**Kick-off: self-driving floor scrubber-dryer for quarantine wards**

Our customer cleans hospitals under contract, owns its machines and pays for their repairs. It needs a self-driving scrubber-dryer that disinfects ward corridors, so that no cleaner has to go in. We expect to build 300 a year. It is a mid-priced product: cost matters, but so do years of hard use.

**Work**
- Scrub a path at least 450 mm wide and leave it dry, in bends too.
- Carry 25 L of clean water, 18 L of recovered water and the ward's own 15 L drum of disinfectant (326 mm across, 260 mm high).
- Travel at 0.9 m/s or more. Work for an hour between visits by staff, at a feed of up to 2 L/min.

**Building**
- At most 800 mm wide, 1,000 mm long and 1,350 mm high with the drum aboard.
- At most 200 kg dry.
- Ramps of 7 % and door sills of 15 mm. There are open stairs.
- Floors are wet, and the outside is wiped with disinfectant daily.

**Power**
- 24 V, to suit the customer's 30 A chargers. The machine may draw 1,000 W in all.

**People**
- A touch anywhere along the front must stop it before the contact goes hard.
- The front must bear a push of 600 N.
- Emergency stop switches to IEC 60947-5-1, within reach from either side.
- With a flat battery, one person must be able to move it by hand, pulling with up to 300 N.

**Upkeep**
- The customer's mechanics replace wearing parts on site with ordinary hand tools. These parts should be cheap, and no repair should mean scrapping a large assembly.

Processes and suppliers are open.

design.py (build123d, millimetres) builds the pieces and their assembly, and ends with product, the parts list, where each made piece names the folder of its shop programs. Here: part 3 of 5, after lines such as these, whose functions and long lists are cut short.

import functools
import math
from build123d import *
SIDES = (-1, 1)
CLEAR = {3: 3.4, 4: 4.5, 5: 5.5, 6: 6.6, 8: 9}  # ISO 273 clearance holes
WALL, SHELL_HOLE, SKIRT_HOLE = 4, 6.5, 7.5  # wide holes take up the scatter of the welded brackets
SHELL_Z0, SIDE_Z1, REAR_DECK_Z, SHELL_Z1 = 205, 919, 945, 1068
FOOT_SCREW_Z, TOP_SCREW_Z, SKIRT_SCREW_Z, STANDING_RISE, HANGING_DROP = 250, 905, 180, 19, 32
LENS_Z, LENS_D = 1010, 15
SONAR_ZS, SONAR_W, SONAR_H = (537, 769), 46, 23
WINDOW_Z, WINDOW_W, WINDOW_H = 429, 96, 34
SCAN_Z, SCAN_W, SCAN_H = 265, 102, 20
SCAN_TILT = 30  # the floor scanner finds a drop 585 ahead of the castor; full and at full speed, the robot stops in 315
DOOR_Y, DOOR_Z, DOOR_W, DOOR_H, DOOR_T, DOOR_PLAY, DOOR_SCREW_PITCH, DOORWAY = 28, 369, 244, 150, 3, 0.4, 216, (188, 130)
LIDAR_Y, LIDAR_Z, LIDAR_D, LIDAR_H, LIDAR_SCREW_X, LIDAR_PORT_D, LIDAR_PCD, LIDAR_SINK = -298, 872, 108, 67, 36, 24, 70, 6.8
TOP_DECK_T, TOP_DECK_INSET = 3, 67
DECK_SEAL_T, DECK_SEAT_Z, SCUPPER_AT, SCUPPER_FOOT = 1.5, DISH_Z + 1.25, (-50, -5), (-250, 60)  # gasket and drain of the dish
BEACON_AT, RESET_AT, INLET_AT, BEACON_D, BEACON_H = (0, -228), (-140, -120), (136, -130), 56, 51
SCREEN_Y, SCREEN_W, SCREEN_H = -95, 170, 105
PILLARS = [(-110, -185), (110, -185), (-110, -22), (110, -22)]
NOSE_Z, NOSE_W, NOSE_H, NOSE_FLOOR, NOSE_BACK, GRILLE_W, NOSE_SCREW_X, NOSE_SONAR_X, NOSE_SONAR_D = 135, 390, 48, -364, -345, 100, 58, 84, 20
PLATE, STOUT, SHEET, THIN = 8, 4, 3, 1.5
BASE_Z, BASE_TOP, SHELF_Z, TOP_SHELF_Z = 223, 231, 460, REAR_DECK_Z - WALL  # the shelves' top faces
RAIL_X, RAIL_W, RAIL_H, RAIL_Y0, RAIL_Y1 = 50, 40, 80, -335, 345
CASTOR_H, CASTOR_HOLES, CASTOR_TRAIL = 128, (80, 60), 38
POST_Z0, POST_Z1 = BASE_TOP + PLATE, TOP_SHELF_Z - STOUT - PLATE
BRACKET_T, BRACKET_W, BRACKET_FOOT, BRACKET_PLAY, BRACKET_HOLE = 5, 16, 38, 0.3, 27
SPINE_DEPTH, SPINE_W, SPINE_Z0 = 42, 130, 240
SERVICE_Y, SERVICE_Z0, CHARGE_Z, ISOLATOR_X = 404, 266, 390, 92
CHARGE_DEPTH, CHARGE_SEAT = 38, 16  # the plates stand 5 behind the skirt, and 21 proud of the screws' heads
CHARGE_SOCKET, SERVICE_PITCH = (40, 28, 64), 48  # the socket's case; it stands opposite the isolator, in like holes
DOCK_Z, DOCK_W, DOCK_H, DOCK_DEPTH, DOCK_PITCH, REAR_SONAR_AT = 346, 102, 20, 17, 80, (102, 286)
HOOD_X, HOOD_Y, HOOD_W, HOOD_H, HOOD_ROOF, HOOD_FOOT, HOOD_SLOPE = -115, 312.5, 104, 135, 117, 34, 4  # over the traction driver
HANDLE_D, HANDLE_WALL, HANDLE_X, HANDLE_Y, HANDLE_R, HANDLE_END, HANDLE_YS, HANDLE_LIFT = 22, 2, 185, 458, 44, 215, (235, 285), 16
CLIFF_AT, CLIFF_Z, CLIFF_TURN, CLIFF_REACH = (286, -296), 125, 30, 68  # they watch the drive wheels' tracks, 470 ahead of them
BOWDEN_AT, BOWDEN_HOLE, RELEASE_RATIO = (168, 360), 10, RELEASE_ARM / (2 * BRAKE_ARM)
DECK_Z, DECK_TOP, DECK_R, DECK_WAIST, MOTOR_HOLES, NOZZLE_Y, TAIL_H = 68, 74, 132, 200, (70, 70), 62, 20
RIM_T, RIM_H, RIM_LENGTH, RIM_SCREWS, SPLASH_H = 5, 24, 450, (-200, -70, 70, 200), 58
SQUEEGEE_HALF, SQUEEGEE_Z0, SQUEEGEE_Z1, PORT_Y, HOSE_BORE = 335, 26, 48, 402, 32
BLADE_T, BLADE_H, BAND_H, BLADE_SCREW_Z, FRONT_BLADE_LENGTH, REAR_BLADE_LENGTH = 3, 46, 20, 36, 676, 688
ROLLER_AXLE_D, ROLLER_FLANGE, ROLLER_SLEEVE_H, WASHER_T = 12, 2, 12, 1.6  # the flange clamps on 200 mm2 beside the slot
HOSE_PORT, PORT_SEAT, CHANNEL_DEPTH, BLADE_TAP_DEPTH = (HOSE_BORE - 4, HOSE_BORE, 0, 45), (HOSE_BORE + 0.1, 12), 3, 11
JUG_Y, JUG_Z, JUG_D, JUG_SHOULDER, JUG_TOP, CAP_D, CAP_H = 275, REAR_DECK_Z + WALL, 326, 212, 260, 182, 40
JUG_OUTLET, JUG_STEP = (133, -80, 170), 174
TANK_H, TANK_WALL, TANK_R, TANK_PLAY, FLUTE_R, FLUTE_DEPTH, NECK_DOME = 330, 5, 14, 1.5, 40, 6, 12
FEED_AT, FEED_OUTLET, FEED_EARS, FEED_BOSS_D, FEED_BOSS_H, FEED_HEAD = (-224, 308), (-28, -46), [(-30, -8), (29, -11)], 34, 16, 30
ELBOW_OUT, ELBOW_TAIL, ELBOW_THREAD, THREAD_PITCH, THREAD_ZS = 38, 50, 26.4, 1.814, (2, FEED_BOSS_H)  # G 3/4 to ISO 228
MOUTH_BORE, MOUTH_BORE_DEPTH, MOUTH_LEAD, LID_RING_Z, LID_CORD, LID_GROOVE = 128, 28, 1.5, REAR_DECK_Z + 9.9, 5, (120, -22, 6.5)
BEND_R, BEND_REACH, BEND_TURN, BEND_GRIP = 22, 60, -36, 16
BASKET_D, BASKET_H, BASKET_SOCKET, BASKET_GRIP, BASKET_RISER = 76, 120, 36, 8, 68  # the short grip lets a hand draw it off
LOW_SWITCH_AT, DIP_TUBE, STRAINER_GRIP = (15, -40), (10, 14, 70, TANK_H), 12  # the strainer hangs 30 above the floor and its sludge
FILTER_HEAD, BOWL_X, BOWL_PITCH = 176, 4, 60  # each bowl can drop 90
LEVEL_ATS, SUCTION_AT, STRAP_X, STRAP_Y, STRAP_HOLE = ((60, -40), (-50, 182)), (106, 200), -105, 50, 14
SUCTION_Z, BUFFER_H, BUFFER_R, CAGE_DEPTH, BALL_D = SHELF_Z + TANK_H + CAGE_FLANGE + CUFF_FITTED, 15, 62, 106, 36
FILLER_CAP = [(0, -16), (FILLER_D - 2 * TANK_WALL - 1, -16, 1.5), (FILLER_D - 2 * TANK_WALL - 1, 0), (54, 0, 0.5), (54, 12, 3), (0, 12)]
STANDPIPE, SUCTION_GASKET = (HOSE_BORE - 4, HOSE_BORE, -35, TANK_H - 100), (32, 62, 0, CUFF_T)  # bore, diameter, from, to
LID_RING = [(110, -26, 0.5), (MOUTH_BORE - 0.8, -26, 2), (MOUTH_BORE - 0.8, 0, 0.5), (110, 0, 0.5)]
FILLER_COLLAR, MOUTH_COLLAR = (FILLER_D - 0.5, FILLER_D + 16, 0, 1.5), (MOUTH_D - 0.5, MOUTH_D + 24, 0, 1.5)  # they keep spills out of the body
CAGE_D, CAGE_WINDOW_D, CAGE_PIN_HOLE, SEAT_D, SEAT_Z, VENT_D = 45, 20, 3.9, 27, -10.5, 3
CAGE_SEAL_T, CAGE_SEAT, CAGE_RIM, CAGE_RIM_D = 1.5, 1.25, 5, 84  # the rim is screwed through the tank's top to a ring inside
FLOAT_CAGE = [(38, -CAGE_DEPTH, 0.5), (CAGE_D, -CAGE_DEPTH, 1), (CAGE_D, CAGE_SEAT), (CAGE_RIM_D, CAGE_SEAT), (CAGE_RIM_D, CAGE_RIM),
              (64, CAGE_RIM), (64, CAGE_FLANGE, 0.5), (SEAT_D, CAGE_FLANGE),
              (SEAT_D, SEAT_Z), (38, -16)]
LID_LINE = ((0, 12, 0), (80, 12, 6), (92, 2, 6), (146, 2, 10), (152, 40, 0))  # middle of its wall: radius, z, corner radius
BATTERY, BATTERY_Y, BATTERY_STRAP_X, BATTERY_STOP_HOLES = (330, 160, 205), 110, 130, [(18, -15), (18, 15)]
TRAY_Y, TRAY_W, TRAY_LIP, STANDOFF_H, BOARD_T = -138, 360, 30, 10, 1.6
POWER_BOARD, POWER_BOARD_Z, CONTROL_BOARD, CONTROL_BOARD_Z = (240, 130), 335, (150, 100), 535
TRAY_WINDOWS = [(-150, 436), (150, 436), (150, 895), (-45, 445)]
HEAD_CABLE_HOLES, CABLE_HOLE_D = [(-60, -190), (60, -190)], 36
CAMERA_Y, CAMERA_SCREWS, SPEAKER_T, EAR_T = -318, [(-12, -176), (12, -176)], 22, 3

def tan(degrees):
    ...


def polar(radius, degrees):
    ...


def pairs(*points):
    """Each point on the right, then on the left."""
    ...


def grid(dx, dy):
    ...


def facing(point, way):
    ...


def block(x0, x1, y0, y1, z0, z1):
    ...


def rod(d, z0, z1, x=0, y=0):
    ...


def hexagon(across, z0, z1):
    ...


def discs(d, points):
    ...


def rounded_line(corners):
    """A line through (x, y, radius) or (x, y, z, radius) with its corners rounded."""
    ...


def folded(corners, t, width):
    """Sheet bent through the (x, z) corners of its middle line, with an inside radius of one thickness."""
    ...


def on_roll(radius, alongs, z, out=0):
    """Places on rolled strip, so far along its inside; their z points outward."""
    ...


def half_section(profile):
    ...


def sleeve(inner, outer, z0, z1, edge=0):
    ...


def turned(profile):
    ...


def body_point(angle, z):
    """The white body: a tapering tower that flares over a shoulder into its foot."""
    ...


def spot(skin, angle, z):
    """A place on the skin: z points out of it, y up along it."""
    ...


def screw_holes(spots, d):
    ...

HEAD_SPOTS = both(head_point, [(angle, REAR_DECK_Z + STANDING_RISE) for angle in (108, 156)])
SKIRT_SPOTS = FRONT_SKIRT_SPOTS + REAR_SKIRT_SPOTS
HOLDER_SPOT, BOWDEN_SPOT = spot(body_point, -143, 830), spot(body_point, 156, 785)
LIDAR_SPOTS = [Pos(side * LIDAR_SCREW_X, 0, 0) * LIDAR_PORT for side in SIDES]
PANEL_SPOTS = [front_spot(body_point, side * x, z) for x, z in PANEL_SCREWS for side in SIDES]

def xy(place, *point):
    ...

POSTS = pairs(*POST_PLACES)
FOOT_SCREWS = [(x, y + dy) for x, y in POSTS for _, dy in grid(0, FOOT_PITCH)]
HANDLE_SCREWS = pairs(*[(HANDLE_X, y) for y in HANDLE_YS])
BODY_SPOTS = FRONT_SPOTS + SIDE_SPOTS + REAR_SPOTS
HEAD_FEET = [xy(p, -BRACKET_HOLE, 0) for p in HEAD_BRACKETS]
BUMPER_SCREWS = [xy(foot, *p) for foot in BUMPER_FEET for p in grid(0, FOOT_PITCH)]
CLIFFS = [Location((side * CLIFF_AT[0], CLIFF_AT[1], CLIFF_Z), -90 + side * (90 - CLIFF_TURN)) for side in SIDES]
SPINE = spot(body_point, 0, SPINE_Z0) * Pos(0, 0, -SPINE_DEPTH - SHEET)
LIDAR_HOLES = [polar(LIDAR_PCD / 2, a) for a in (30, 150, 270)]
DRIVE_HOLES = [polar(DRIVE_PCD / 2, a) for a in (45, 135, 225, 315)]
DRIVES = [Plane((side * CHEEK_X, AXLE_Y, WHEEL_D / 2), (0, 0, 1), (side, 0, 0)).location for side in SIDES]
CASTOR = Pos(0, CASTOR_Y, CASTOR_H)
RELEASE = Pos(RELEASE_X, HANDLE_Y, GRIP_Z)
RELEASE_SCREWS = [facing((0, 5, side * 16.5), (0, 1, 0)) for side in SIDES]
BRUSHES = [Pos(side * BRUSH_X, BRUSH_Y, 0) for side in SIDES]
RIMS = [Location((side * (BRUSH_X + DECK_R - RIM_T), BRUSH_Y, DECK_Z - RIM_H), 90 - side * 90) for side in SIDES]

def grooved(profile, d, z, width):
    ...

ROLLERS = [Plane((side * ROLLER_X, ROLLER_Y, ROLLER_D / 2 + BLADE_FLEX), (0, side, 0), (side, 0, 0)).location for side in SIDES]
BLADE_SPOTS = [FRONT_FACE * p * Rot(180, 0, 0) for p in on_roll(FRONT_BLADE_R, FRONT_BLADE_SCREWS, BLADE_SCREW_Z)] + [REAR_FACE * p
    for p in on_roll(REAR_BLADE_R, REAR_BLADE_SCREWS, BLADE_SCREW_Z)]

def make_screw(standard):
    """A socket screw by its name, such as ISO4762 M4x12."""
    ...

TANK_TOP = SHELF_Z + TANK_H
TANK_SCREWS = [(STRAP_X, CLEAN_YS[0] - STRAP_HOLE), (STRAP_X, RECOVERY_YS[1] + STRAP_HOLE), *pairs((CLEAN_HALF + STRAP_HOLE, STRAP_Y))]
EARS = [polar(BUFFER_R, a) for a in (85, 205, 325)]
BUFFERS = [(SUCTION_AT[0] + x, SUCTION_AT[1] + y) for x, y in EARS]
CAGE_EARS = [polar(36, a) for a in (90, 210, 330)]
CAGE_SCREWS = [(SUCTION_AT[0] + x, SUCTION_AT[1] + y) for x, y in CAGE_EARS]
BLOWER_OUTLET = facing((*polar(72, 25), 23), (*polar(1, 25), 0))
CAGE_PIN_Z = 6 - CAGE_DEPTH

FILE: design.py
def mesh_windows(d, angles, z, height):
    return [Rot(0, 0, angle) * block(d / 2 - 4, d / 2 + 1, -1.5, 1.5, z - height / 2, z + height / 2) for angle in angles]


def make_inlet_bend():
    bore, d, *_ = STANDPIPE
    with BuildPart() as bend:
        with BuildSketch():
            Circle(d / 2)
            Circle(bore / 2, mode=Mode.SUBTRACT)
        revolve(axis=Axis((BEND_R, 0, 0), (0, 1, 0)), revolution_arc=90)
        extrude(bend.faces().filter_by(Axis.X)[0], BEND_REACH - BEND_R, (1, 0, 0))
        revolve(half_section([(d - 0.2, -BEND_GRIP, 1), (d + 6, -BEND_GRIP), (d + 6, 3, 1), (d - 2, 3), (d - 2, 0), (d - 0.2, 0)]), Axis.Z)
    return bend.part


def make_debris_basket():
    """The jet breaks on its closed head, and water and air leave slowly through the mesh. It lifts out through the tank's mouth."""
    bore, d, *_ = STANDPIPE
    with BuildPart() as basket:
        revolve(half_section([(0, 0), (BASKET_D, 0, 2), (BASKET_D, BASKET_H, 1), (0, BASKET_H)]), Axis.Z)
        add(rod(BASKET_D - 4, 3, BASKET_H - 2), mode=Mode.SUBTRACT)
        add(rod(d + 6, 0, BASKET_RISER))  # the debris settles round this riser
        revolve(half_section([(0, 0), (d + 1, 0), (d - 0.1, BASKET_SOCKET - BASKET_GRIP), (d - 0.1, BASKET_SOCKET), (bore, BASKET_SOCKET),
                              (bore, BASKET_RISER), (0, BASKET_RISER)]), Axis.Z, mode=Mode.SUBTRACT)
        add(mesh_windows(BASKET_D, range(0, 360, 10), 40, 66), mode=Mode.SUBTRACT)
    return basket.part


def make_float_screen():
    """It keeps spray, foam and lint from the ball and the blower, and pulls off the cage to be rinsed."""
    with BuildPart() as screen:
        revolve(half_section([(0, -CAGE_DEPTH - 2), (58, -CAGE_DEPTH - 2, 1), (58, -7, 1), (CAGE_D - 0.2, -7, 1), (CAGE_D - 0.2, -18),
                              (54, -18), (54, -CAGE_DEPTH), (0, -CAGE_DEPTH)]), Axis.Z)
        add(mesh_windows(58, range(0, 360, 12), -61, 82), mode=Mode.SUBTRACT)
        add(block(-CAGE_D / 2 - 0.5, CAGE_D / 2 + 0.5, -2.5, 2.5, -18, 0), mode=Mode.SUBTRACT)  # it passes the ends of the cage's pin
    return screen.part


def make_exhaust_filter():
    with BuildPart() as cartridge:
        revolve(half_section([(0, -65), (68, -65, 2), (68, 0, 2), (40, 0), (40, 11), (HOSE_BORE - 0.2, 11, 1), (HOSE_BORE - 0.2, 0),
                              (HOSE_PORT[0], 0), (HOSE_PORT[0], -5), (62, -5), (62, -60), (0, -60)]), Axis.Z)
        add(mesh_windows(68, range(0, 360, 12), -32.5, 50), mode=Mode.SUBTRACT)
    return cartridge.part


def make_dip_tube():
    return turned(sleeve(*DIP_TUBE))


def make_strainer():
    """It is pulled off the dip tube through the tank's mouth, to be rinsed."""
    bore, tube = DIP_TUBE[0], DIP_TUBE[1] - 0.2
    with BuildPart() as strainer:
        revolve(half_section([(0, -35), (50, -35, 2), (50, 0, 2), (20, 0), (20, STRAINER_GRIP), (tube, STRAINER_GRIP, 1), (tube, 0), (bore, 0),
                              (bore, -3), (46, -3), (46, -32), (0, -32)]), Axis.Z)
        with Locations((0, 0, -17.5)), PolarLocations(24, 24):  # windows of mesh
            Box(6, 3, 24, mode=Mode.SUBTRACT)
    return strainer.part


def make_filler_cap():
    with BuildPart() as cap:
        revolve(half_section(FILLER_CAP), Axis.Z)
        Hole(VENT_D / 2)
    return cap.part


def make_filler_collar():
    return turned(sleeve(*FILLER_COLLAR))


def make_mouth_collar():
    return turned(sleeve(*MOUTH_COLLAR))


CAGE_WINDOWS = [facing((*polar(CAGE_D / 2, a), z), (*polar(1, a), 0)) for z in (-30, -56, -82) for a in range(0, 360, 90)]


def make_float_cage():
    with BuildPart() as cage:
        revolve(half_section(FLOAT_CAGE), Axis.Z)
        add([rod(CLEAR[4], 0, CAGE_RIM, *p) for p in CAGE_EARS], mode=Mode.SUBTRACT)
        add([p * rod(CAGE_WINDOW_D, -10, 1) for p in CAGE_WINDOWS] + [facing((0, 0, CAGE_PIN_Z), (1, 0, 0)) * rod(CAGE_PIN_HOLE, -30, 30)],
            mode=Mode.SUBTRACT)
    return cage.part


def make_cage_gasket():
    with BuildPart() as gasket:
        with BuildSketch():
            Circle(CAGE_RIM_D / 2)
            add(discs(CAGE_D - 0.2, [(0, 0)]) + discs(CLEAR[4], CAGE_EARS), mode=Mode.SUBTRACT)  # it grips the cage
        extrude(amount=CAGE_SEAL_T)
    return gasket.part


def make_cage_ring():
    """The cage's screws draw it up under the tank's top; its flat clears the rounded edge of the wall."""
    with BuildPart() as plate:
        with BuildSketch():
            Circle(39.5)
            with Locations((0, -33.5)):
                Rectangle(100, 100, align=(Align.CENTER, Align.MIN), mode=Mode.INTERSECT)
            add(discs(60, [(0, 0)]) + discs(4, CAGE_EARS), mode=Mode.SUBTRACT)
        extrude(amount=-STOUT)
    return plate.part


def make_float_ball():
    with BuildPart() as ball:
        Sphere(BALL_D / 2)
    return ball.part


def make_suction_gasket():
    return turned(sleeve(*SUCTION_GASKET))


def make_suction_motor():
    ear = TOP_SHELF_Z - STOUT - BUFFER_H - SUCTION_Z
    with BuildPart() as motor:
        revolve(half_section([(28, 0), (100, 0, 4), (100, 46, 4), (72, 46), (72, ear + 6, 3), (0, ear + 6), (0, 34), (90, 34), (90, 12),
                              (28, 12)]), Axis.Z)
        with BuildSketch(Plane.XY.offset(ear)):
            for x, y in EARS:
                SlotCenterPoint((x / 2, y / 2), (x, y), 16)
            add(discs(CLEAR[4], EARS), mode=Mode.SUBTRACT)
        extrude(amount=-SHEET)
        add(BLOWER_OUTLET * rod(HOSE_BORE, -28, 0))
        add(BLOWER_OUTLET * rod(HOSE_BORE - 4, -32, 0), mode=Mode.SUBTRACT)
    return motor.part


def make_buffer():
    return turned([(4, -BUFFER_H), (15, -BUFFER_H), (15, 0), (4, 0), (4, STOUT - 0.2), (0, STOUT - 0.2), (0, -8), (4, -8)])


def make_level_switch(depth):
    return turned([(0, -depth), (19, -depth, 2), (19, 25 - depth, 2), (8, 25 - depth), (8, -9), (21, -9), (24, -TANK_WALL - 0.2),
                   (22, -TANK_WALL - 0.2), (22, 0), (28, 0), (28, 4), (10, 4), (10, 12), (0, 12)])


def lid_section():
    line = Wire(rounded_line([*LID_LINE[:-1], (2 * LID_LINE[-1][0] - LID_LINE[-2][0], 2 * LID_LINE[-1][1] - LID_LINE[-2][1], 0)]))
    with BuildSketch() as section:
        add(Face(line.offset_2d(WALL / 2)))
        Rectangle(400, 200, align=(Align.MIN, Align.CENTER), mode=Mode.INTERSECT)
    return Plane.XZ * section.sketch


def make_tank_lid():
    """The recovery tank's lid, dished as the jug's cradle."""
    with BuildPart() as lid:
        revolve(lid_section(), Axis.Z)
        split(bisect_by=Plane.XY.offset(LID_LINE[-1][1]), keep=Keep.BOTTOM)
    return lid.part


def make_lid_ring():
    return grooved(LID_RING, *LID_GROOVE)


def make_lid_gasket():
    with BuildPart() as gasket:
        Torus((LID_GROOVE[0] + LID_CORD) / 2, LID_CORD / 2)
    return gasket.part


def jug_section(depth):
    r, neck = JUG_D / 2 - depth, CAP_D / 2 - 7 - 3 * depth
    with BuildSketch(Plane.XZ) as section:
        line = rounded_line([(0, 14 + depth, 0), (88, 14 + depth, 6), (102, depth, 6), (142 - depth, depth, 10), (149 - depth, 45, 60),
                             (r, 85, 60), (r, 150, 50), (r - 9, JUG_STEP - depth, 3), (r - 14, JUG_STEP + 2 - depth, 3),
                             (135 - depth, JUG_SHOULDER - depth, 12), (neck, JUG_SHOULDER + 2 - depth, 3), (neck, JUG_TOP - 3, 0)])
        add(Face(Wire([*line, *Wire.make_polygon([line[-1] @ 1, (0, JUG_TOP - 3), line[0] @ 0], close=False).edges()])))
    return section.sketch


def make_jug():
    with BuildPart() as jug:
        revolve(jug_section(0), Axis.Z)
        with BuildSketch(Plane.YZ):  # carrying ears
            with Locations((0, JUG_SHOULDER)):
                RectangleRounded(90, 34, 12)
                with Locations((0, 6)):
                    SlotOverall(66, 8, mode=Mode.SUBTRACT)
        ear = extrude(amount=6, both=True, mode=Mode.PRIVATE)
        with Locations(*pairs((122, 0))):
            add(ear)
        add(Pos(JUG_OUTLET) * rod(12, -25, 12))
        revolve(jug_section(2), Axis.Z, mode=Mode.SUBTRACT)
        add(Pos(JUG_OUTLET) * rod(6, -25, 12), mode=Mode.SUBTRACT)
    return jug.part


def make_jug_cap():
    with BuildPart() as cap:
        revolve(half_section([(CAP_D - 14, -CAP_H), (CAP_D, -CAP_H), (CAP_D - 3, 0, 5), (0, 0), (0, -3), (CAP_D - 14, -3)]), Axis.Z)
        with Locations((0, 0, -16)), PolarLocations(CAP_D / 2, 36):  # grip
            Box(5, 6, 36, mode=Mode.SUBTRACT)
    return cap.part


# ---------------------------------------------------------------- electrics, pumps and sensors
TRAY = Plane.XZ.offset(-TRAY_Y).location
HOOD = Pos(HOOD_X, HOOD_Y, BASE_TOP)
UNDER_HOOD = HOOD * Pos(0, 0, HOOD_H) * Rot(180 - HOOD_SLOPE, 0, 0) * Pos(0, 61, SHEET / 2)

# Bought units on feet: place, body, spread of the screws, and their size
UNITS = {
    "Traction driver": (UNDER_HOOD, (104, 84, 34), (70, 98), 5),
    "Contactor": (Pos(75, 268, BASE_TOP), (44, 44, 52), (58, 0), 5),
    "Main fuse": (Pos(142, 268, BASE_TOP), (28, 62, 20), (0, 76), 5),
    "Feed pump": (Location((-232, -24, BASE_TOP), 180), (30, 76, 12), (46, 60), 5),
    "Recycling pump": (Location((226, 177, BASE_TOP), 180), (30, 76, 12), (46, 60), 5),
    "Filter bank": (Pos(228, DOOR_Y, BASE_TOP), (54, 164, 6), (0, 182), 5),
    "Water valve": (Pos(0, 8, BASE_TOP), (92, 24, 20), (106, 0), 5),
    "Pressure switch": (Pos(105, -222, BASE_TOP), (40, 40, 26), (54, 0), 5),
    "Dosing pump": (Pos(54, 12, TOP_SHELF_Z), (40, 40, 22), (54, 28), 4),
    "Fuse box": (Plane((75, 258, SHELF_Z - STOUT), (1, 0, 0), (0, 0, -1)).location, (70, 44, 30), (84, 0), 4),
    "Computer": (TRAY * Pos(0, 720), (180, 110, 40), (194, 80), 4),
    "Router": (TRAY * Pos(-145, 720), (50, 84, 26), (0, 96), 4),
    "Converter": (TRAY * Pos(-120, 545), (56, 74, 30), (0, 86), 4),
    "Safety relay": (TRAY * Pos(120, 545), (46, 84, 70), (0, 96), 4),
}
SOCKET_SIZES = {"USB-A": (13, 6), "USB-C": (9, 3.5), "RJ45": (12, 7), "HDMI": (15, 6), "JST XH 2": (7.5, 6), "JST XH 3": (10, 6),
                "JST XH 4": (12.5, 6), "JST PH 4": (10, 4.7), "JST PH 8": (18, 4.7),
                "Mini-Fit 2x3": (14, 9.8), "XT60": (14, 6.5), "pluggable 3.81 2": (8.6, 7), "pluggable 3.81 4": (16.2, 7),
                "pluggable 3.81 6": (23.8, 7), "pluggable 3.81 8": (31.4, 7)}
UP, DOWN, AHEAD, BACK, LEFT, RIGHT = (0, 0, 1), (0, 0, -1), (0, -1, 0), (0, 1, 0), (1, 0, 0), (-1, 0, 0)
# Sockets of each unit, in its own coordinates: kind, mouth, the way out
SOCKETS = {
    "Traction driver": {"supply": ("XT60", (32, 26, 34), UP), "can": ("JST XH 4", (-40, 26, 34), UP), "stop": ("JST XH 2", (-42, 0, 34), UP),
                        "motor 1": ("Mini-Fit 2x3", (-2, 26, 34), UP), "motor 2": ("Mini-Fit 2x3", (34, 0, 34), UP),
                        "encoder 1": ("JST PH 8", (2, -28, 34), UP), "encoder 2": ("JST PH 8", (34, -28, 34), UP)},
    "Computer": {"router": ("RJ45", (-75, 55, 20), BACK), "video": ("HDMI", (-50, 55, 20), BACK), "touch": ("USB-A", (-25, 55, 20), BACK),
                 "camera": ("USB-A", (0, 55, 20), BACK), "lidar": ("RJ45", (30, 55, 20), BACK),
                 "supply": ("pluggable 3.81 2", (-70, -55, 20), AHEAD), "depth": ("USB-A", (-15, -55, 30), AHEAD),
                 "floor": ("USB-A", (-40, -55, 30), AHEAD), "dock": ("USB-A", (-40, -55, 15), AHEAD),
                 "serial": ("JST XH 3", (20, -55, 20), AHEAD), "speaker": ("JST XH 2", (70, -55, 20), AHEAD)},
    "Router": {"lan": ("RJ45", (-12, 42, 16), BACK), "supply": ("pluggable 3.81 2", (0, -24, 26), UP)},
    "Converter": {"in": ("pluggable 3.81 2", (0, -22, 30), UP), "out": ("pluggable 3.81 4", (0, 22, 30), UP)},
    "Safety relay": {"inputs": ("pluggable 3.81 6", (0, 30, 70), UP), "edge": ("pluggable 3.81 4", (0, 10, 70), UP),
                     "state": ("pluggable 3.81 2", (0, -10, 70), UP), "supply": ("pluggable 3.81 8", (0, -30, 70), UP)},
    "Pressure switch": {"contact": ("JST XH 2", (0, 8, 26), UP), "safety": ("JST XH 4", (0, -8, 26), UP)},
    "Contactor": {"coil": ("JST XH 4", (0, -15, 52), UP)},
    "Battery": {"can": ("JST XH 3", (-95, BATTERY[1] / 2, 160), BACK)},
    "Sonar": {"plug": ("JST PH 4", (0, 0, -SPINE_DEPTH), DOWN)},
    "Nose sonar": {"plug": ("JST PH 4", (0, 0, -21), DOWN)},
    "Depth camera": {"usb": ("USB-C", (0, 0, -SPINE_DEPTH), DOWN)},
    "Floor scanner": {"usb": ("USB-C", (0, 0, -SPINE_DEPTH), DOWN)},
    "Docking camera": {"usb": ("USB-C", (0, 0, -DOCK_DEPTH), DOWN)},
    "Head camera": {"usb": ("USB-C", (0, 0, 0), DOWN)},
    "Touch screen": {"video": ("HDMI", (-65, 0, -26), DOWN), "usb": ("USB-C", (-35, 0, -26), DOWN)},
}
# The boards' plugs: what each is for, and its nets from pin 1 on
POWER_PLUGS = {"J1": ("Motor supply", "GND", "VM"), "J2": ("Logic supply", "GND", "+24V"),
               "J3": ("Right brush", "BRUSH_R_N", "BRUSH_R_P"), "J4": ("Left brush", "BRUSH_L_N", "BRUSH_L_P"),
               "J5": ("Suction", "SUCTION_P", "SUCTION_N"),
               "J6": ("Feed pump", "VPUMP", "FEED_N"), "J7": ("Recycling pump", "VPUMP", "RECYCLE_N"), "J8": ("Valve", "VPUMP", "VALVE_N"),
               "J9": ("Dosing pump", "VPUMP", "DOSING_N"), "J10": ("Beacon", "VAUX", "BEACON_N"), "J11": ("Deck lift", "DECK_A", "DECK_B"),
               "J12": ("Squeegee lift", "BLADE_A", "BLADE_B"), "J13": ("Converter", "VCONV", "GND"), "J14": ("Safety relay", "VAUX", "GND")}
CONTROL_PLUGS = {"J2": ("CAN", "CAN_H", "CAN_L", "GND", "VAUX"), "J4": ("Computer", "TX", "RX", "GND"),
                 "J8": ("Battery", "CAN_H", "CAN_L", "GND"), "J9": ("Right rear sonar", "+5V", "GND", "TRIG5", "ECHO5"),
                 "J10": ("Left rear sonar", "+5V", "GND", "TRIG6", "ECHO6"),
                 "J5": ("Levels", "LEVEL1", "GND", "LEVEL2", "GND", "LEVEL3", "GND"), "J6": ("Stop state", "STOPPED", "GND"),
                 "J3": ("Front sensors", *[net for k in "1234" for net in ("+5V", "GND", "TRIG" + k, "ECHO" + k)], "+5V", "GND", "CLIFF1",
                        "+5V", "GND", "CLIFF2", "BUMPER", "GND")}
LINK_NETS = ("VAUX VAUX GND GND BRUSH_R_I BRUSH_L_I GND DOSING VALVE BEACON FEED RECYCLE "
             "DECK_UP DECK_DOWN BLADE_UP BLADE_DOWN BRUSH_R BRUSH_L SUCTION GND").split()
# Hose tails: tip, the way out
BARBS = {"Pump": {"in": ((15, -36, 82), UP), "out": ((-15, -36, 82), UP)},
         "Filter bank": {"in": ((14, 70, FILTER_HEAD + 40), UP), "out": ((-10, 104, FILTER_HEAD + 10), BACK)},
         "Feed strainer": {"out": ((*FEED_OUTLET, 22), UP)},
         "Water valve": {"in": ((-18, 0, 38), UP), "out 1": ((-38, 0, 38), UP), "out 2": ((38, 0, 38), UP)},
         "Dosing pump": {"in": ((0, -32, 34), AHEAD), "out": ((32, 0, 34), LEFT)}}


def unit_screws(*names):
    return [UNITS[name][0] * Pos(*p, EAR_T) for name in names for p in grid(*UNITS[name][2])]


BASE_UNITS, TRAY_UNITS = list(UNITS)[1:8], list(UNITS)[10:]
at_rear = lambda x, z, out=0: Plane((x, SERVICE_Y + out, z), RIGHT, BACK).location
DOCK, REAR_SONARS = at_rear(0, DOCK_Z, DOCK_DEPTH), [at_rear(*p) for p in pairs(REAR_SONAR_AT)]
FEED, ELBOW = Pos(*FEED_AT, BASE_Z), Location((*FEED_AT, BASE_Z), -90)
FEED_SCREWS = [FEED * facing((*p, -EAR_T), DOWN) for p in FEED_EARS]
HOOD_HOLES = pairs((35, HOOD_FOOT - 12))
HOOD_SCREWS = [HOOD * Pos(*p, SHEET) for p in HOOD_HOLES]
HOLDER_OUT, HOLDER_FOOT, VALVE_D, VALVE_TAIL, RIVET_D, RIVET_FLANGE = 29, 4, 36, 58, 7, 1
HOLDER = HOLDER_SPOT * Pos(0, 0, RIVET_FLANGE)
DRAIN_VALVE = HOLDER * Pos(0, 0, HOLDER_OUT) * Rot(-90, 0, 0)
BASE_UNIT_SCREWS = [xy(p) for p in unit_screws(*BASE_UNITS)]
DOSING_SCREWS = [xy(p) for p in unit_screws("Dosing pump")]
BATTERY_SCREWS = pairs(*[(BATTERY_STRAP_X, BATTERY_Y + side * (BATTERY[1] / 2 + STRAP_HOLE)) for side in SIDES])
BATTERY_STOPS = [Location((side * (BATTERY[0] / 2 + TANK_PLAY), BATTERY_Y, BASE_TOP), 90 - side * 90) for side in SIDES]
BATTERY_STOP_SCREWS = [xy(stop, *p) for stop in BATTERY_STOPS for p in BATTERY_STOP_HOLES]
TRAY_SCREWS = pairs((TRAY_W / 2 - 25, TRAY_Y - 18))
BATTERY_STUDS = [facing((x, BATTERY[1] / 2 + 5, 160), BACK) for x in (95, 10)]  # plus, minus
ISOLATOR = facing((ISOLATOR_X, SERVICE_Y - STOUT, CHARGE_Z), BACK)
CHARGE_SOCKET_AT = Pos(-ISOLATOR_X, SERVICE_Y - STOUT, CHARGE_Z)
NOSE_SONARS = [facing((side * NOSE_SONAR_X, NOSE_FLOOR, NOSE_Z), AHEAD) for side in SIDES]
FRONT_SENSORS = [(spot(body_point, 0, z), pitch) for z, pitch in ((SCAN_Z, 80), (WINDOW_Z, 80), *[(z, 36) for z in SONAR_ZS])]


def board_holes(w, h):
    return [(x, side * (h / 2 - 5)) for x in ((5 - w / 2, 0, w / 2 - 5) if w > 200 else (5 - w / 2, w / 2 - 5)) for side in SIDES]


STANDOFFS = [TRAY * Pos(x, z + y) for size, z in ((POWER_BOARD, POWER_BOARD_Z), (CONTROL_BOARD, CONTROL_BOARD_Z))
             for x, y in board_holes(*size)]


def make_tray():
    y, z0, z1 = TRAY_Y + STOUT / 2, STOUT / 2, TOP_SHELF_Z - BASE_TOP - 1.5 * STOUT
    with BuildPart() as tray:
        add(Rot(0, 0, 90) * folded([(y - TRAY_LIP, z0), (y, z0), (y, z1), (y - TRAY_LIP, z1)], STOUT, TRAY_W))
        add([rod(d, z - STOUT, z + STOUT, *p) for d, z in ((CLEAR[5], z0), (4, z1)) for p in TRAY_SCREWS], mode=Mode.SUBTRACT)
        with BuildSketch(Plane.XZ.shift_origin((0, 0, -BASE_TOP))):
            for d, places in ((4, unit_screws(*TRAY_UNITS)), (3, STANDOFFS)):
                add(discs(d, [(p.position.X, p.position.Z) for p in places]))
            add(discs(CABLE_HOLE_D, TRAY_WINDOWS)
                + discs(14, pairs((LIDAR_SCREW_X, TOP_SCREW_Z))))  # cable ways, and access to the lidar's screws
        extrude(amount=-TRAY_Y, mode=Mode.SUBTRACT)
    return tray.part


def make_driver_hood():
    """The traction driver hangs under its sloping roof with the sockets downward; its wall parts them from the dirty-water hoses."""
    with BuildPart() as hood:
        add(Rot(0, 0, 90) * folded([(HOOD_FOOT, SHEET / 2), (0, SHEET / 2), (0, HOOD_H), (-HOOD_ROOF, HOOD_H + HOOD_ROOF * tan(HOOD_SLOPE))],
                                   SHEET, HOOD_W))
        add([rod(CLEAR[5], 0, SHEET, *p) for p in HOOD_HOLES], mode=Mode.SUBTRACT)
        add(screw_holes([HOOD.inverse() * p for p in unit_screws("Traction driver")], 5), mode=Mode.SUBTRACT)
    return hood.part


def make_bowden_grommet():
    inside, neck = -WALL - SEATED, BOWDEN_HOLE - 0.1
    return turned([(5, inside - 3), (9, inside - 3), (11.6, inside), (neck, inside), (neck, SEATED), (14, SEATED), (14, 2, 1), (5, 2)])


def make_grommet(t):
    bore, lip = CABLE_HOLE_D - 6, CABLE_HOLE_D + 5
    return turned([(bore, -t - 2, 1), (lip, -t - 2, 1), (lip, -t), (CABLE_HOLE_D, -t), (CABLE_HOLE_D, 0), (lip, 0), (lip, 2, 1),
                   (bore, 2, 1)])


def make_lidar_bush():
    bore, nose = LIDAR_PORT_D - 3, LIDAR_PORT_D - 1
    return turned([(bore, -12), (nose, -12), (nose, -STOUT), (LIDAR_PORT_D, -STOUT), (LIDAR_PORT_D, 0), (28, 0), (28, 1.5),
                   (bore, 1.5, 0.5)])


def board(w, h):
    with BuildPart() as laminate:
        with BuildSketch():
            Rectangle(w, h)
            add(discs(3.2, board_holes(w, h)), mode=Mode.SUBTRACT)
        extrude(amount=BOARD_T)
    return laminate.part


def make_power_board():
    return board(*POWER_BOARD)


def make_control_board():
    return board(*CONTROL_BOARD)


def make_standoff():
    with BuildPart() as standoff:
        add([hexagon(5.5, 0, STANDOFF_H), rod(3, -6, 0)])
        add(rod(3, STANDOFF_H - 6, STANDOFF_H), mode=Mode.SUBTRACT)
    return standoff.part


def mouths(name):
    """The hollows of a unit's sockets."""
    return [Plane(at, LEFT, out) * block(-w / 2, w / 2, -h / 2, h / 2, -9, 0) for kind, at, out in SOCKETS.get(name, {}).values()
            for w, h in [SOCKET_SIZES[kind]]]


def tails(name):
    return [facing(tip, out) * rod(8, -22, 0) for tip, out in BARBS[name].values()]


def unit(name, *more):
    """A bought unit: its body on a flange, with more on it."""
    _, (length, width, height), spread, screw = UNITS[name]
    with BuildPart() as piece:
        with BuildSketch():
            RectangleRounded(max(length, spread[0] + 12), max(width, spread[1] + 12), 4)
            add(discs(CLEAR[screw], grid(*spread)), mode=Mode.SUBTRACT)
        extrude(amount=EAR_T)
        with BuildSketch():
            RectangleRounded(length, width, 4)
        extrude(amount=height)
        for shape, mode in [(s, Mode.ADD) for s in more] + [(s, Mode.SUBTRACT) for s in mouths(name)]:
            add(shape, mode=mode)
    return piece.part


def stud(place):
    """An M6 terminal; a ring lug lies on z = 0, under its nut."""
    return [place * s for s in (rod(14, -5, 0), rod(6, 0, 10), hexagon(10, 3, 8))]


def fins(name, count):
    length, width, height = UNITS[name][1]
    return [block(x - 1, x + 1, 4 - width / 2, width / 2 - 4, height, height + 10) for k in range(count)
            for x in [(length - 12) * (k / (count - 1) - 0.5)]]


def make_computer():
    return unit("Computer", *fins("Computer", 18))


CONTACTOR_STUDS, FUSE_STUDS = [Pos(x, 6, 57) for x in (12, -12)], [Pos(0, y, 25) for y in (-20, 20)]
ISOLATOR_STUDS = [facing((ISOLATOR_X + dx, SERVICE_Y - 30, CHARGE_Z - 37), DOWN) for dx in (13, -13)]
CHARGE_STUDS = [facing((x, SERVICE_Y - 10, CHARGE_Z), AHEAD) for x in (13, -13)]


def live_studs():
    """Each copy with M6 terminals, and their places."""
    return {"Battery-1": [Pos(0, BATTERY_Y, BASE_TOP) * p for p in BATTERY_STUDS], "Main fuse-1": [UNITS["Main fuse"][0] * p for p in FUSE_STUDS],
            "Contactor-1": [UNITS["Contactor"][0] * p for p in CONTACTOR_STUDS], "Isolator-1": ISOLATOR_STUDS, "Charging block-1": CHARGE_STUDS}


def make_terminal_cap():
    with BuildPart() as cap:
        revolve(half_section([(0, 3.5), (15, 3.5), (15, 12.5, 2), (0, 12.5)]), Axis.Z)
        add([hexagon(10, 3, 8), rod(6.5, 8, 10.5)], mode=Mode.SUBTRACT)
    return cap.part


def make_contactor():
    return unit("Contactor", *[s for p in CONTACTOR_STUDS for s in stud(p)])


def make_main_fuse():
    return unit("Main fuse", block(-7, 7, -9, 9, 20, 29), *[s for p in FUSE_STUDS for s in stud(p)])


def make_pump():
    return unit("Feed pump", facing((0, 0, 30), BACK) * rod(37, -24, 50), block(-18, 18, -49, -23, 8, 50),
                block(-22, 22, -49, -35, 50, 64), *tails("Pump"))


def make_filter_bank():
    return unit("Filter bank", block(-27, 27, -84, 84, FILTER_HEAD, FILTER_HEAD + 20), block(-27, -24, -76, 76, 6, FILTER_HEAD),
                block(27, 33, 44, 76, FILTER_HEAD + 6, FILTER_HEAD + 14), *tails("Filter bank"))


def make_filter_bowl():
    with BuildPart() as bowl:
        revolve(half_section([(0, -70), (42, -70, 6), (46, -12), (48, -12), (48, 0), (0, 0)]), Axis.Z)
        add(block(-14, 14, -3, 3, -80, -70))  # the wing that it is turned by
    return bowl.part


def make_water_valve():
    return unit("Water valve", rod(24, 20, 56, 10), *tails("Water valve"))


def make_dosing_pump():
    return unit("Dosing pump", rod(36, 22, 44), *tails("Dosing pump"))


def make_pressure_switch():
    return unit("Pressure switch", facing((0, -20, 17), AHEAD) * rod(4, 0, 10))


def make_battery():
    with BuildPart() as battery:
        Box(*BATTERY, align=(Align.CENTER, Align.CENTER, Align.MIN))
        fillet(battery.edges(), 5)
        add([s for p in BATTERY_STUDS for s in stud(p)])
        with Locations(*pairs((BATTERY[0] / 2, 0, BATTERY[2] - 40))):  # grips
            Box(30, 90, 24, mode=Mode.SUBTRACT)
        add(mouths("Battery"), mode=Mode.SUBTRACT)
    return battery.part


def make_isolator():
    with BuildPart() as switch:
        add([block(-24, 24, -42, 0, -32, 32), Plane.XZ * rod(24, -18, 0), block(-3, 3, 18, 25, -11, 11)])
        add([Pos(-ISOLATOR.position) * s for p in ISOLATOR_STUDS for s in stud(p)])
        add([Plane.XZ * rod(4, 0, 10, *p) for p in grid(0, SERVICE_PITCH)], mode=Mode.SUBTRACT)
    return switch.part


def make_charging_socket():
    width, depth, height = CHARGE_SOCKET
    with BuildPart() as piece:
        with BuildSketch(Plane.XZ):
            RectangleRounded(width, height, 4)
        extrude(amount=depth)
        add(Plane.XZ * rod(24, -22, 0))
        add([Plane.XZ * rod(4, 0, 10, *p) for p in grid(0, SERVICE_PITCH)], mode=Mode.SUBTRACT)
    return piece.part


def make_charging_block():
    with BuildPart() as piece:
        with BuildSketch(Plane.XZ):
            RectangleRounded(90, 44, 6)
            add(discs(CLEAR[4], grid(72, 0)), mode=Mode.SUBTRACT)
        extrude(amount=-CHARGE_DEPTH)
        add([Plane.XZ * rod(8, -CHARGE_DEPTH, -CHARGE_SEAT, *p) for p in grid(72, 0)], mode=Mode.SUBTRACT)
        for place in CHARGE_STUDS:
            add([Pos(0, -SERVICE_Y, -CHARGE_Z) * s for s in (*stud(place), place * rod(14, -10, 0))])
    return piece.part


def make_charging_plate():
    with BuildPart() as plate:
        with BuildSketch(Plane.XZ):
            RectangleRounded(22, 36, 3)
        extrude(amount=-3)
    return plate.part


def make_feed_strainer():
    """The clean tank's water comes in at the top, passes a cock and the mesh in the bowl, and leaves by the small tail for the pump."""
    with BuildPart() as head:
        with BuildSketch():
            Circle(22)
            SlotCenterPoint(Vector(FEED_OUTLET) / 2, FEED_OUTLET, 16)
        extrude(amount=-16)
        with BuildSketch():
            for ear in FEED_EARS:
                SlotCenterPoint(Vector(ear) / 2, ear, 13)
            add(discs(CLEAR[5], FEED_EARS), mode=Mode.SUBTRACT)
        extrude(amount=-EAR_T)
        add([rod(44, -FEED_HEAD, 0), rod(FEED_BOSS_D, 0, FEED_BOSS_H), *tails("Feed strainer"),
             Plane.XZ * rod(10, -28, 0, 0, -14), block(-6, 6, 28, 32, -52, -7)])
        add([rod(ELBOW_THREAD, *THREAD_ZS), rod(19, -FEED_HEAD, FEED_BOSS_H), rod(5, -8, 22, *FEED_OUTLET),
             facing((0, 0, -8), (*FEED_OUTLET, 0)) * rod(8, 0, math.hypot(*FEED_OUTLET) + 4)], mode=Mode.SUBTRACT)
    return head.part


def make_strainer_bowl():
    """The cock in its foot flushes out the grit, and empties the clean tank over a gully in two minutes."""
    with BuildPart() as bowl:
        revolve(half_section([(12, -88), (16, -88, 1), (16, -76), (26, -76, 1), (26, -54), (40, -48), (42, -12), (46, -12), (46, 0), (36, 0),
                              (34, -46), (0, -56), (0, -72), (12, -72)]), Axis.Z)
        add([Plane.XZ * rod(8, -18, 0, 0, -65), block(-16, 16, 18, 22, -70, -60)])
    return bowl.part


def make_drain_elbow():
    (floor, mouth), side = THREAD_ZS, facing((0, 0, ELBOW_OUT), LEFT)
    with BuildPart() as elbow:
        revolve(half_section([(0, floor + 1), (ELBOW_THREAD, floor + 1), (ELBOW_THREAD, mouth), (32, mouth), (32, ELBOW_OUT + 17, 3),
                              (0, ELBOW_OUT + 17)]), Axis.Z)
        add(side * rod(25, 0, ELBOW_TAIL))
        add([rod(20, 0, ELBOW_OUT + 12), side * rod(19, 0, ELBOW_TAIL)], mode=Mode.SUBTRACT)
    return elbow.part


def make_drain_valve():
    """It ends the drain hose: parked above the water's level, and lowered over a gully or bucket to empty the tank."""
    with BuildPart() as valve:
        revolve(half_section([(19, -VALVE_TAIL), (25, -VALVE_TAIL, 1), (25, -22), (40, -22, 1), (40, -8.2), (VALVE_D, -8.2), (VALVE_D, 8),
                              (40, 8), (40, 40, 2), (25, 40), (25, 62, 1), (19, 62), (19, 34), (0, 34), (0, 14), (19, 14)]), Axis.Z)
        add([Plane.YZ * rod(12, 10, 26, 0, 24), block(26, 30, -22, 22, 17, 31)])
    return valve.part


def make_drain_holder():
    with BuildPart() as holder:
        with BuildSketch(Plane.XZ):
            Rectangle(16, 14, align=(Align.CENTER, Align.MIN))
            with Locations((0, HOLDER_OUT)):
                Circle(VALVE_D / 2 + 2.5)
                Circle(VALVE_D / 2, mode=Mode.SUBTRACT)
                Rectangle(VALVE_D - 1.5, VALVE_D, align=(Align.CENTER, Align.MIN), mode=Mode.SUBTRACT)
        extrude(amount=8, both=True)
        add([rod(CLEAR[5], 0, HOLDER_FOOT), rod(10.5, HOLDER_FOOT, HOLDER_OUT)], mode=Mode.SUBTRACT)
    return holder.part


def front_sensor(name, w, h, radius, pitch, eyes, eye_d, depth=SPINE_DEPTH, tilt=0):
    with BuildPart() as sensor:
        with BuildSketch(Plane.XY.offset(-1.5)):
            RectangleRounded(w - 1.6, h - 1.6, radius - 0.9)
        extrude(amount=1.5 - depth)
        add([Location((x, 0, -1.5), (tilt, 0, 0)) * rod(eye_d, -1 - eye_d / 2 * tan(tilt), eye_d) for x in eyes], mode=Mode.SUBTRACT)
        add([rod(3, -depth, 8 - depth, *p) for p in grid(pitch, 0)] + mouths(name), mode=Mode.SUBTRACT)
    return sensor.part


def make_sonar():
    return front_sensor("Sonar", SONAR_W, SONAR_H, SONAR_H / 2, 36, (-11, 11), 16)


def make_depth_camera():
    return front_sensor("Depth camera", WINDOW_W, WINDOW_H, 5, 80, (-33, -12, 12, 33), 12)


def make_floor_scanner():
    return front_sensor("Floor scanner", SCAN_W, SCAN_H, SCAN_H / 2, 80, (-38, 0, 38), 10, tilt=SCAN_TILT)


def make_docking_camera():
    return front_sensor("Docking camera", DOCK_W, DOCK_H, DOCK_H / 2, DOCK_PITCH, (-38, 0, 38), 10, DOCK_DEPTH)


def make_head_camera():
    with BuildPart() as camera:
        add([block(-19, 19, -17, 17, 0, 14), rod(LENS_D - 1.4, 14, CAMERA_Y - body_point(0, LENS_Z).Y - 0.5)])
        add([rod(3, 0, 8, *p) for p in grid(28, 0)] + mouths("Head camera"), mode=Mode.SUBTRACT)
    return camera.part


def make_nose_sonar():
    with BuildPart() as sensor:
        revolve(half_section([(0, -21), (NOSE_SONAR_D - 0.1, -21, 1), (NOSE_SONAR_D - 0.1, 0), (34, 0), (34, 14, 2), (22, 14), (22, 13),
                              (0, 13)]), Axis.Z)
        add(mouths("Nose sonar"), mode=Mode.SUBTRACT)
    return sensor.part


def make_speaker():
    with BuildPart() as speaker:
        with BuildSketch():
            RectangleRounded(86, 38, 6)
        extrude(amount=-SPEAKER_T)
        with BuildSketch():
            SlotOverall(70, 28)
        extrude(amount=-3, mode=Mode.SUBTRACT)
    return speaker.part


def make_cliff_sensor():
    with BuildPart() as sensor:
        add(block(-19, 19, -9, 9, -16, 0))
        add([rod(3, -8, 0, *p) for p in grid(28, 0)] + [rod(9, -16, -15, *p) for p in grid(14, 0)], mode=Mode.SUBTRACT)
    return sensor.part


def make_lidar_base():
    with BuildPart() as base:
        revolve(half_section([(0, 0), (LIDAR_D, 0, 1), (LIDAR_D, 10, 1), (0, 10)]), Axis.Z)
        add([rod(3, 0, 7, *p) for p in LIDAR_HOLES], mode=Mode.SUBTRACT)
    return base.part


def make_lidar_window():
    return turned([(0, 10), (LIDAR_D - 6, 10), (LIDAR_D - 2, 58), (0, 58)])


def make_lidar_cap():
    return turned([(0, 58), (LIDAR_D - 1, 58), (LIDAR_D + 7, LIDAR_H, 1), (0, LIDAR_H)])


def make_beacon():
    with BuildPart() as beacon:
        with BuildSketch(Plane.XZ) as half:
            Polygon((0, -18), (10, -18), (10, -14), (11, -14), (11, 0), (BEACON_D / 2 + 1, 0), (BEACON_D / 2 - 1, BEACON_H), (0, BEACON_H),
                    align=None)
            fillet(half.vertices().group_by(Axis.Y)[-1].sort_by(Axis.X)[-1], BEACON_D / 2 - 2)
        revolve()
    return beacon.part


def make_touch_screen():
    with BuildPart() as screen:
        with BuildSketch():
            RectangleRounded(SCREEN_W + 16, SCREEN_H + 16, 8)
        extrude(amount=1.5)
        with BuildSketch():
            RectangleRounded(SCREEN_W, SCREEN_H, 4)
        extrude(amount=-26)
        add(mouths("Touch screen"), mode=Mode.SUBTRACT)
    return screen.part


def make_reset_button():
    return turned([(0, -32), (20, -32), (20, -18), (22, -18), (22, 0), (29, 0), (29, 5, 1.5), (20, 5), (20, 4), (0, 4)])


def make_stop_body():
    return turned([(0, -47), (21, -47), (21, -14), (22, -14), (22, 0), (29.5, 0), (29.5, 11, 1), (16.2, 11), (16.2, -2), (0, -2)])


def make_stop_head():
    return turned([(0, 3), (16, 3), (16, 20), (40, 24, 1), (40, 39, 5), (0, 39)])


def make_panel_nut(thread, across):
    with BuildPart() as nut:
        add(hexagon(across, -5, 0))
        Hole(thread / 2)
    return nut.part


def make_scupper():
    return turned([(6, -30), (8, -30), (8, -14), (12, -14), (12, 0), (20, 0), (19, 0.8), (9, 0.8), (6, -3)])


def make_inlet_cock():
    with BuildPart() as cock:
        add([rod(8, -30, 34), rod(12, -14, 0), hexagon(20, 0, 16), block(-22, 22, -14, -10, 5, 12), Plane.XZ * rod(6, 0, 11, 0, 8.5)])
        Hole(2.5)
    return cock.part


# ---------------------------------------------------------------- screws: each set with its kind and its places
def over(points, z, way=UP):
    return [facing((x, y, z), way) for x, y in points]


def lifted(places, by):
    return [place * Pos(0, 0, by) for place in places]


SEATED = 0.18  # a head rests on the crown of a formed shell
TOP_DECK_Z = DECK_SEAT_Z + TOP_DECK_T
CAMERA = Plane.XZ.offset(-CAMERA_Y).location * Pos(0, LENS_Z)
SCREWS = {
    "drives": ("ISO4762 M8x30", [drive * Pos(*p, 10) for drive in DRIVES for p in DRIVE_HOLES]),
    "wheels": ("ISO7380 M8x16", lifted(DRIVES, 95)),
    "castor": ("ISO7380 M8x16", [CASTOR * p for p in over(grid(*CASTOR_HOLES), -3, DOWN)]),
    "brush motors": ("ISO4762 M6x16", [brush * p for brush in BRUSHES for p in over(grid(*MOTOR_HOLES), DECK_TOP + 8)]),
    "brush hubs": ("ISO4762 M6x12", [brush * facing((0, 0, 36.4), DOWN) for brush in BRUSHES]),
    "bumper": ("ISO4762 M8x16", over(BUMPER_SCREWS, BASE_Z - PLATE, DOWN)),
    "splash skirts": ("ISO7380 M5x10", [rim * p for rim in RIMS
                                        for p in on_roll(DECK_R - RIM_T, RIM_SCREWS, RIM_H / 2, RIM_T + BLADE_T + THIN)]),
    "blades": ("ISO7380 M5x12", lifted(BLADE_SPOTS, BLADE_T + THIN)),
    "support rollers": ("ISO7380 M8x35", lifted(ROLLERS, ROLLER_SLEEVE_H + WASHER_T)),
    "base units": ("ISO4762 M5x10", unit_screws(*BASE_UNITS)),
    "feed strainer": ("ISO4762 M5x10", FEED_SCREWS),
    "driver hood": ("ISO4762 M5x10", HOOD_SCREWS),
    "traction driver": ("ISO4762 M5x10", unit_screws("Traction driver")),
    "drain holder": ("ISO7380 M5x16", lifted([HOLDER], HOLDER_FOOT)),
    "fuse box": ("ISO7380 M4x6", unit_screws("Fuse box")),
    "docking camera": ("ISO4762 M3x10", [DOCK * p for p in over(grid(DOCK_PITCH, 0), -DOCK_DEPTH - STOUT, DOWN)]),
    "release": ("ISO4762 M4x12", [RELEASE * p for p in RELEASE_SCREWS]),
    "tray foot": ("ISO4762 M5x10", over(TRAY_SCREWS, BASE_TOP + STOUT)),
    "tray head": ("ISO4762 M4x8", over(TRAY_SCREWS, TOP_SHELF_Z)),
    "head units": ("ISO4762 M4x8", unit_screws("Dosing pump") + over(CAMERA_SCREWS, TOP_SHELF_Z + SHEET)),
    "battery": ("ISO7380 M5x8", over(BATTERY_SCREWS, BASE_TOP + THIN)),
    "battery stops": ("ISO4762 M5x10", over(BATTERY_STOP_SCREWS, BASE_TOP + SHEET)),
    "tanks": ("ISO7380 M4x6", over(TANK_SCREWS, SHELF_Z + THIN)),
    "float cage": ("ISO7380 M4x14", over(CAGE_SCREWS, TANK_TOP + CAGE_RIM)),
    "posts": ("ISO4762 M8x16", over(FOOT_SCREWS, POST_Z0)),
    "top shelf": ("ISO4762 M8x16", over(POSTS[:2], TOP_SHELF_Z)),
    "tray units": ("ISO4762 M4x8", unit_screws(*TRAY_UNITS)),
    "suction motor": ("ISO4762 M4x8", over(BUFFERS, TOP_SHELF_Z - STOUT - BUFFER_H - SHEET, DOWN)),
    **{name: ("ISO4762 M4x12", [facing((x, SERVICE_Y, CHARGE_Z + dz), BACK) for _, dz in grid(0, SERVICE_PITCH)])
       for name, x in (("isolator", ISOLATOR_X), ("charging socket", -ISOLATOR_X))},
    "charging block": ("ISO4762 M4x20", [facing((x, SERVICE_Y + CHARGE_SEAT, CHARGE_Z), BACK) for x, _ in grid(72, 0)]),
    "boards": ("ISO4762 M3x6", lifted(STANDOFFS, STANDOFF_H + BOARD_T)),
    "front sensors": ("ISO4762 M3x8", [place * p for place, pitch in FRONT_SENSORS
                                       for p in over(grid(pitch, 0), -SPINE_DEPTH - SHEET, DOWN)]),
    "head camera": ("ISO4762 M3x8", [CAMERA * p for p in over(grid(28, 0), -SHEET, DOWN)]),
    "cliff sensors": ("ISO4762 M3x8", [place * p for place in CLIFFS for p in over(grid(28, 0), SHEET)]),
    "lidar": ("ISO10642 M3x8", [Pos(0, LIDAR_Y) * p for p in over(LIDAR_HOLES, LIDAR_Z - SHEET, DOWN)]),
    "nose": ("ISO4762 M5x30", [facing((side * NOSE_SCREW_X, NOSE_FLOOR, NOSE_Z), AHEAD) for side in SIDES]),
    "pillars": ("ISO7380 M5x16", over(PILLARS, TOP_SHELF_Z - STOUT, DOWN)),
    "top deck": ("ISO7380 M5x16", over(PILLARS, TOP_DECK_Z)),
    "shells": ("ISO7380 M5x10", lifted(BODY_SPOTS, SEATED)),
    "head back": ("ISO7380 M5x10", lifted(HEAD_SPOTS, SEATED)),
    "front panel": ("ISO7380 M5x10", lifted(PANEL_SPOTS, SEATED)),
    "lidar bracket": ("ISO7380 M5x20", [facing(p.position + (0, WALL + 0.1 + STOUT, 0), BACK) for p in LIDAR_SPOTS]),
    "head brackets": ("ISO7380 M4x14", over(HEAD_FEET, REAR_DECK_Z + BRACKET_T)),
    "skirt": ("ISO7380 M6x12", lifted(SKIRT_SPOTS, SEATED)),
    "handle": ("ISO7380 M8x45", over(HANDLE_SCREWS, REAR_DECK_Z + HANDLE_LIFT + HANDLE_D / 2)),
}


def at(piece, places):
    return [place * piece for place in places]


def screws(standard):
    return at(make_screw(standard), [place for kind, places in SCREWS.values() if kind == standard for place in places])


def screw_names(name):
    standard, places = SCREWS[name]
    before = sum(len(SCREWS[other][1]) for other in list(SCREWS)[:list(SCREWS).index(name)] if SCREWS[other][0] == standard)
    return [f"{screw_piece(standard)}-{before + k + 1}" for k in range(len(places))]


def screw_piece(standard):
    kind, size = standard.split()
    return {"ISO4762": "Cap", "ISO7380": "Button", "ISO10642": "Countersunk"}[kind] + " screw " + size


def n(piece, first, last=None):
    return [f"{piece}-{k}" for k in range(first, (last or first) + 1)]


def each(k, *pieces):
    return [f"{piece}-{k}" for piece in pieces]


def put(copies, way=None, travel=60):
    copies = [copies] if isinstance(copies, str) else copies
    return {"put": copies, "from": list(way), "travel": travel} if way else {"put": copies}


def along(copies, places, travel=25):
    """Steps that bring each copy in along the z axis of its place."""
    ways = {}
    for copy, place in zip(copies, places):
        ways.setdefault(tuple(round(v, 5) for v in place.z_axis.direction), []).append(copy)
    return [put(some, way, travel) for way, some in ways.items()]


def screw_in(*names):
    return [step for name in names for step in along(screw_names(name), SCREWS[name][1], int(SCREWS[name][0].split("x")[1]) + 2)]


def group(name, way, travel, *steps):
    return [{"group": name, "steps": list(steps)}, put("@" + name, way, travel)]


def joined(how, others, *copies):
    """Joins each copy to the other, or to the others in turn."""
    others = [others] if isinstance(others, str) else others
    return [[copy, others[k % len(others)], how] for k, copy in enumerate(copies)]


def thread(d, start, end, male=False, pitch=None):
    return {"male": male, "d": d, "pitch": pitch or {3: 0.5, 4: 0.7, 5: 0.8, 6: 1, 8: 1.25}[d], "from": list(start), "to": list(end)}


def tapped(d, points, z0, z1, **more):
    return [thread(d, (*p, z0), (*p, z1), **more) for p in points]


def made(material, finish, *names, **more):
    return {name: {"folder": name.lower().replace(" ", "_"), "material": material, "finish": finish, **more} for name in names}


def bought(sold_as, material, finish, grams, *threads):
    return {"bought": sold_as, "material": material, "finish": finish, "grams": grams, **({"threads": sum(threads, [])} if threads else {})}


def hinge(name, on, moves, point, axis=LEFT, **more):
    return {"name": name, "type": "hinge", "on": on, "moves": moves, "at": list(point), "axis": list(axis), **more}


def slide(name, on, moves, point, travel, start=0, **more):
    return {**hinge(name, on, moves, point, UP, **more), "type": "slide", "range": [start, travel]}


# ---------------------------------------------------------------- wiring
TRAY_FACE, UNDER_TANKS, UNDER_TOP = ("Tray-1", AHEAD), ("Tank shelf-1", DOWN), ("Top shelf-1", DOWN)
BEHIND_SPINE, ROOF, CEILING = ("Sensor spine-1", tuple(-SPINE.z_axis.direction)), SHELF_Z - STOUT, TOP_SHELF_Z - STOUT

# Tie mounts: what carries each and the way it faces, its place, the way of the bundle, the bundle's diameter
TIES = {
    "r1": (*UNDER_TANKS, (-150, -92, ROOF), BACK, 10), "r2": (*UNDER_TANKS, (-130, -30, ROOF), BACK, 10),
    "r3": (*UNDER_TANKS, (-186, 70, ROOF), BACK, 8),
    "r4": (*UNDER_TANKS, (-182, 200, ROOF), BACK, 7), "r5": (*UNDER_TANKS, (-60, 8, ROOF), LEFT, 5),
    "r6": (*UNDER_TANKS, (-75, 262, ROOF), LEFT, 4),
    "l1": (*UNDER_TANKS, (150, -92, ROOF), BACK, 12), "l2": (*UNDER_TANKS, (188, 20, ROOF), BACK, 11),
    "l3": (*UNDER_TANKS, (186, 190, ROOF), BACK, 11),
    "c1": (*UNDER_TANKS, (0, 300, ROOF), BACK, 6),
    "r7": (*UNDER_TANKS, (-156, 282, ROOF), BACK, 4), "l4": (*UNDER_TANKS, (150, 340, ROOF), BACK, 4),
    "c2": (*UNDER_TANKS, (60, 215, ROOF), LEFT, 4), "c3": (*UNDER_TANKS, (-105, 232, ROOF), LEFT, 4),
    "c4": (*UNDER_TANKS, (-46, 350, ROOF), BACK, 4),
    **{f"m{k}": (*UNDER_TANKS, (-30, y, ROOF), BACK, 4) for k, y in enumerate((-15, 215, 310), 1)},
    "u1": (*TRAY_FACE, (166, TRAY_Y, 520), UP, 7), "u2": (*TRAY_FACE, (150, TRAY_Y, 680), UP, 9),
    "u3": (*TRAY_FACE, (150, TRAY_Y, 790), UP, 9),
    "s1": (*UNDER_TOP, (150, -90, CEILING), BACK, 8), "s2": (*UNDER_TOP, (170, 30, CEILING), BACK, 7),
    "s3": (*UNDER_TOP, (20, 130, CEILING), LEFT, 5), "s4": (*UNDER_TOP, (-105, 160, CEILING), LEFT, 4),
    "h1": (*UNDER_TOP, (154, 232, CEILING), (0.5, -1, 0), 11),
    "f1": (*BEHIND_SPINE, (SPINE * Pos(45, 240)).position, UP, 8), "f2": (*BEHIND_SPINE, (SPINE * Pos(40, 515)).position, UP, 3),
    "f3": (*BEHIND_SPINE, (SPINE * Pos(45, 85)).position, UP, 7), "d1": (*BEHIND_SPINE, (SPINE * Pos(-45, 150)).position, UP, 4),
    "k1": ("Base plate-1", DOWN, (-142, -318, BASE_Z), LEFT, 3), "k2": ("Base plate-1", DOWN, (142, -318, BASE_Z), LEFT, 3),
    "e1": ("Rail-1", LEFT, (RAIL_W / 2 - RAIL_X, 184, 180), (0, 0.5, 1), 5),
    "e2": ("Rail-2", RIGHT, (RAIL_X - RAIL_W / 2, 184, 180), (0, 0.5, 1), 5),
    **{f"b{k}": (f"Cliff bracket-{k}", -place.x_axis.direction, (place * Pos(-CLIFF_REACH - SHEET / 2, 0, 35)).position, UP, 3)
       for k, place in enumerate(CLIFFS, 1)},
}
TIE_MOUNT_H = 5
TIE_MOUNTS = [Plane(place, Vector(along).cross(Vector(out)), out).location for _, out, place, along, _ in TIES.values()]


def make_tie_mount():
    with BuildPart() as mount:
        with BuildSketch():
            RectangleRounded(19, 19, 2)
        extrude(amount=1.5)
        add(block(-3.5, 3.5, -5, 5, 0, TIE_MOUNT_H))
        add(block(-4, 4, -2.8, 2.8, 1.5, 3.5), mode=Mode.SUBTRACT)
    return mount.part


def mounts_on(*copies):
    return [f"Tie mount-{k}" for k, (carrier, *_) in enumerate(TIES.values(), 1) if carrier in copies]


def turn(place, way):
    return (place * Pos(way)).position - place.position


def socket(copy, name, place=None):
    piece = copy.rsplit("-", 1)[0]
    place, (kind, mouth, out) = place or UNITS[piece][0], SOCKETS[piece][name]
    return {"on": copy, "by": kind, "at": (place * Pos(mouth)).position, "out": turn(place, out), "row": turn(place, LEFT)}


def lead(copy, place, point, out, by="lead"):
    return {"on": copy, "by": by, "at": (place * Pos(point)).position, "out": turn(place, out)}


def ring_lug(copy, place, out, layer=0):
    return {"on": copy, "by": "ring M6", "at": (place * Pos(0, 0, layer)).position, "out": out, "row": turn(place, UP)}


def harness(name, ends, runs, wires=(), cables=(), breakouts={}, after="@top shelf", cover="spiral"):
    holds = {key: {"at": at, "along": along} for key, (at, along) in breakouts.items()}
    for k, (key, (*_, d)) in enumerate(TIES.items()):
        if any(key in run for run in runs):
            holds[key] = {"tie": f"Tie mount-{k + 1}", "at": (TIE_MOUNTS[k] * Pos(0, 0, TIE_MOUNT_H + d / 2)).position,
                          "along": turn(TIE_MOUNTS[k], BACK)}
    covered = lambda run: cover and (run[0] in holds or not holds)
    return {"name": name, "after": after, "ends": ends, "holds": holds,
            "runs": [{"via": run, "cover": cover} if covered(run) else run for run in runs],
            "wires": list(wires), "cables": list(cables)}
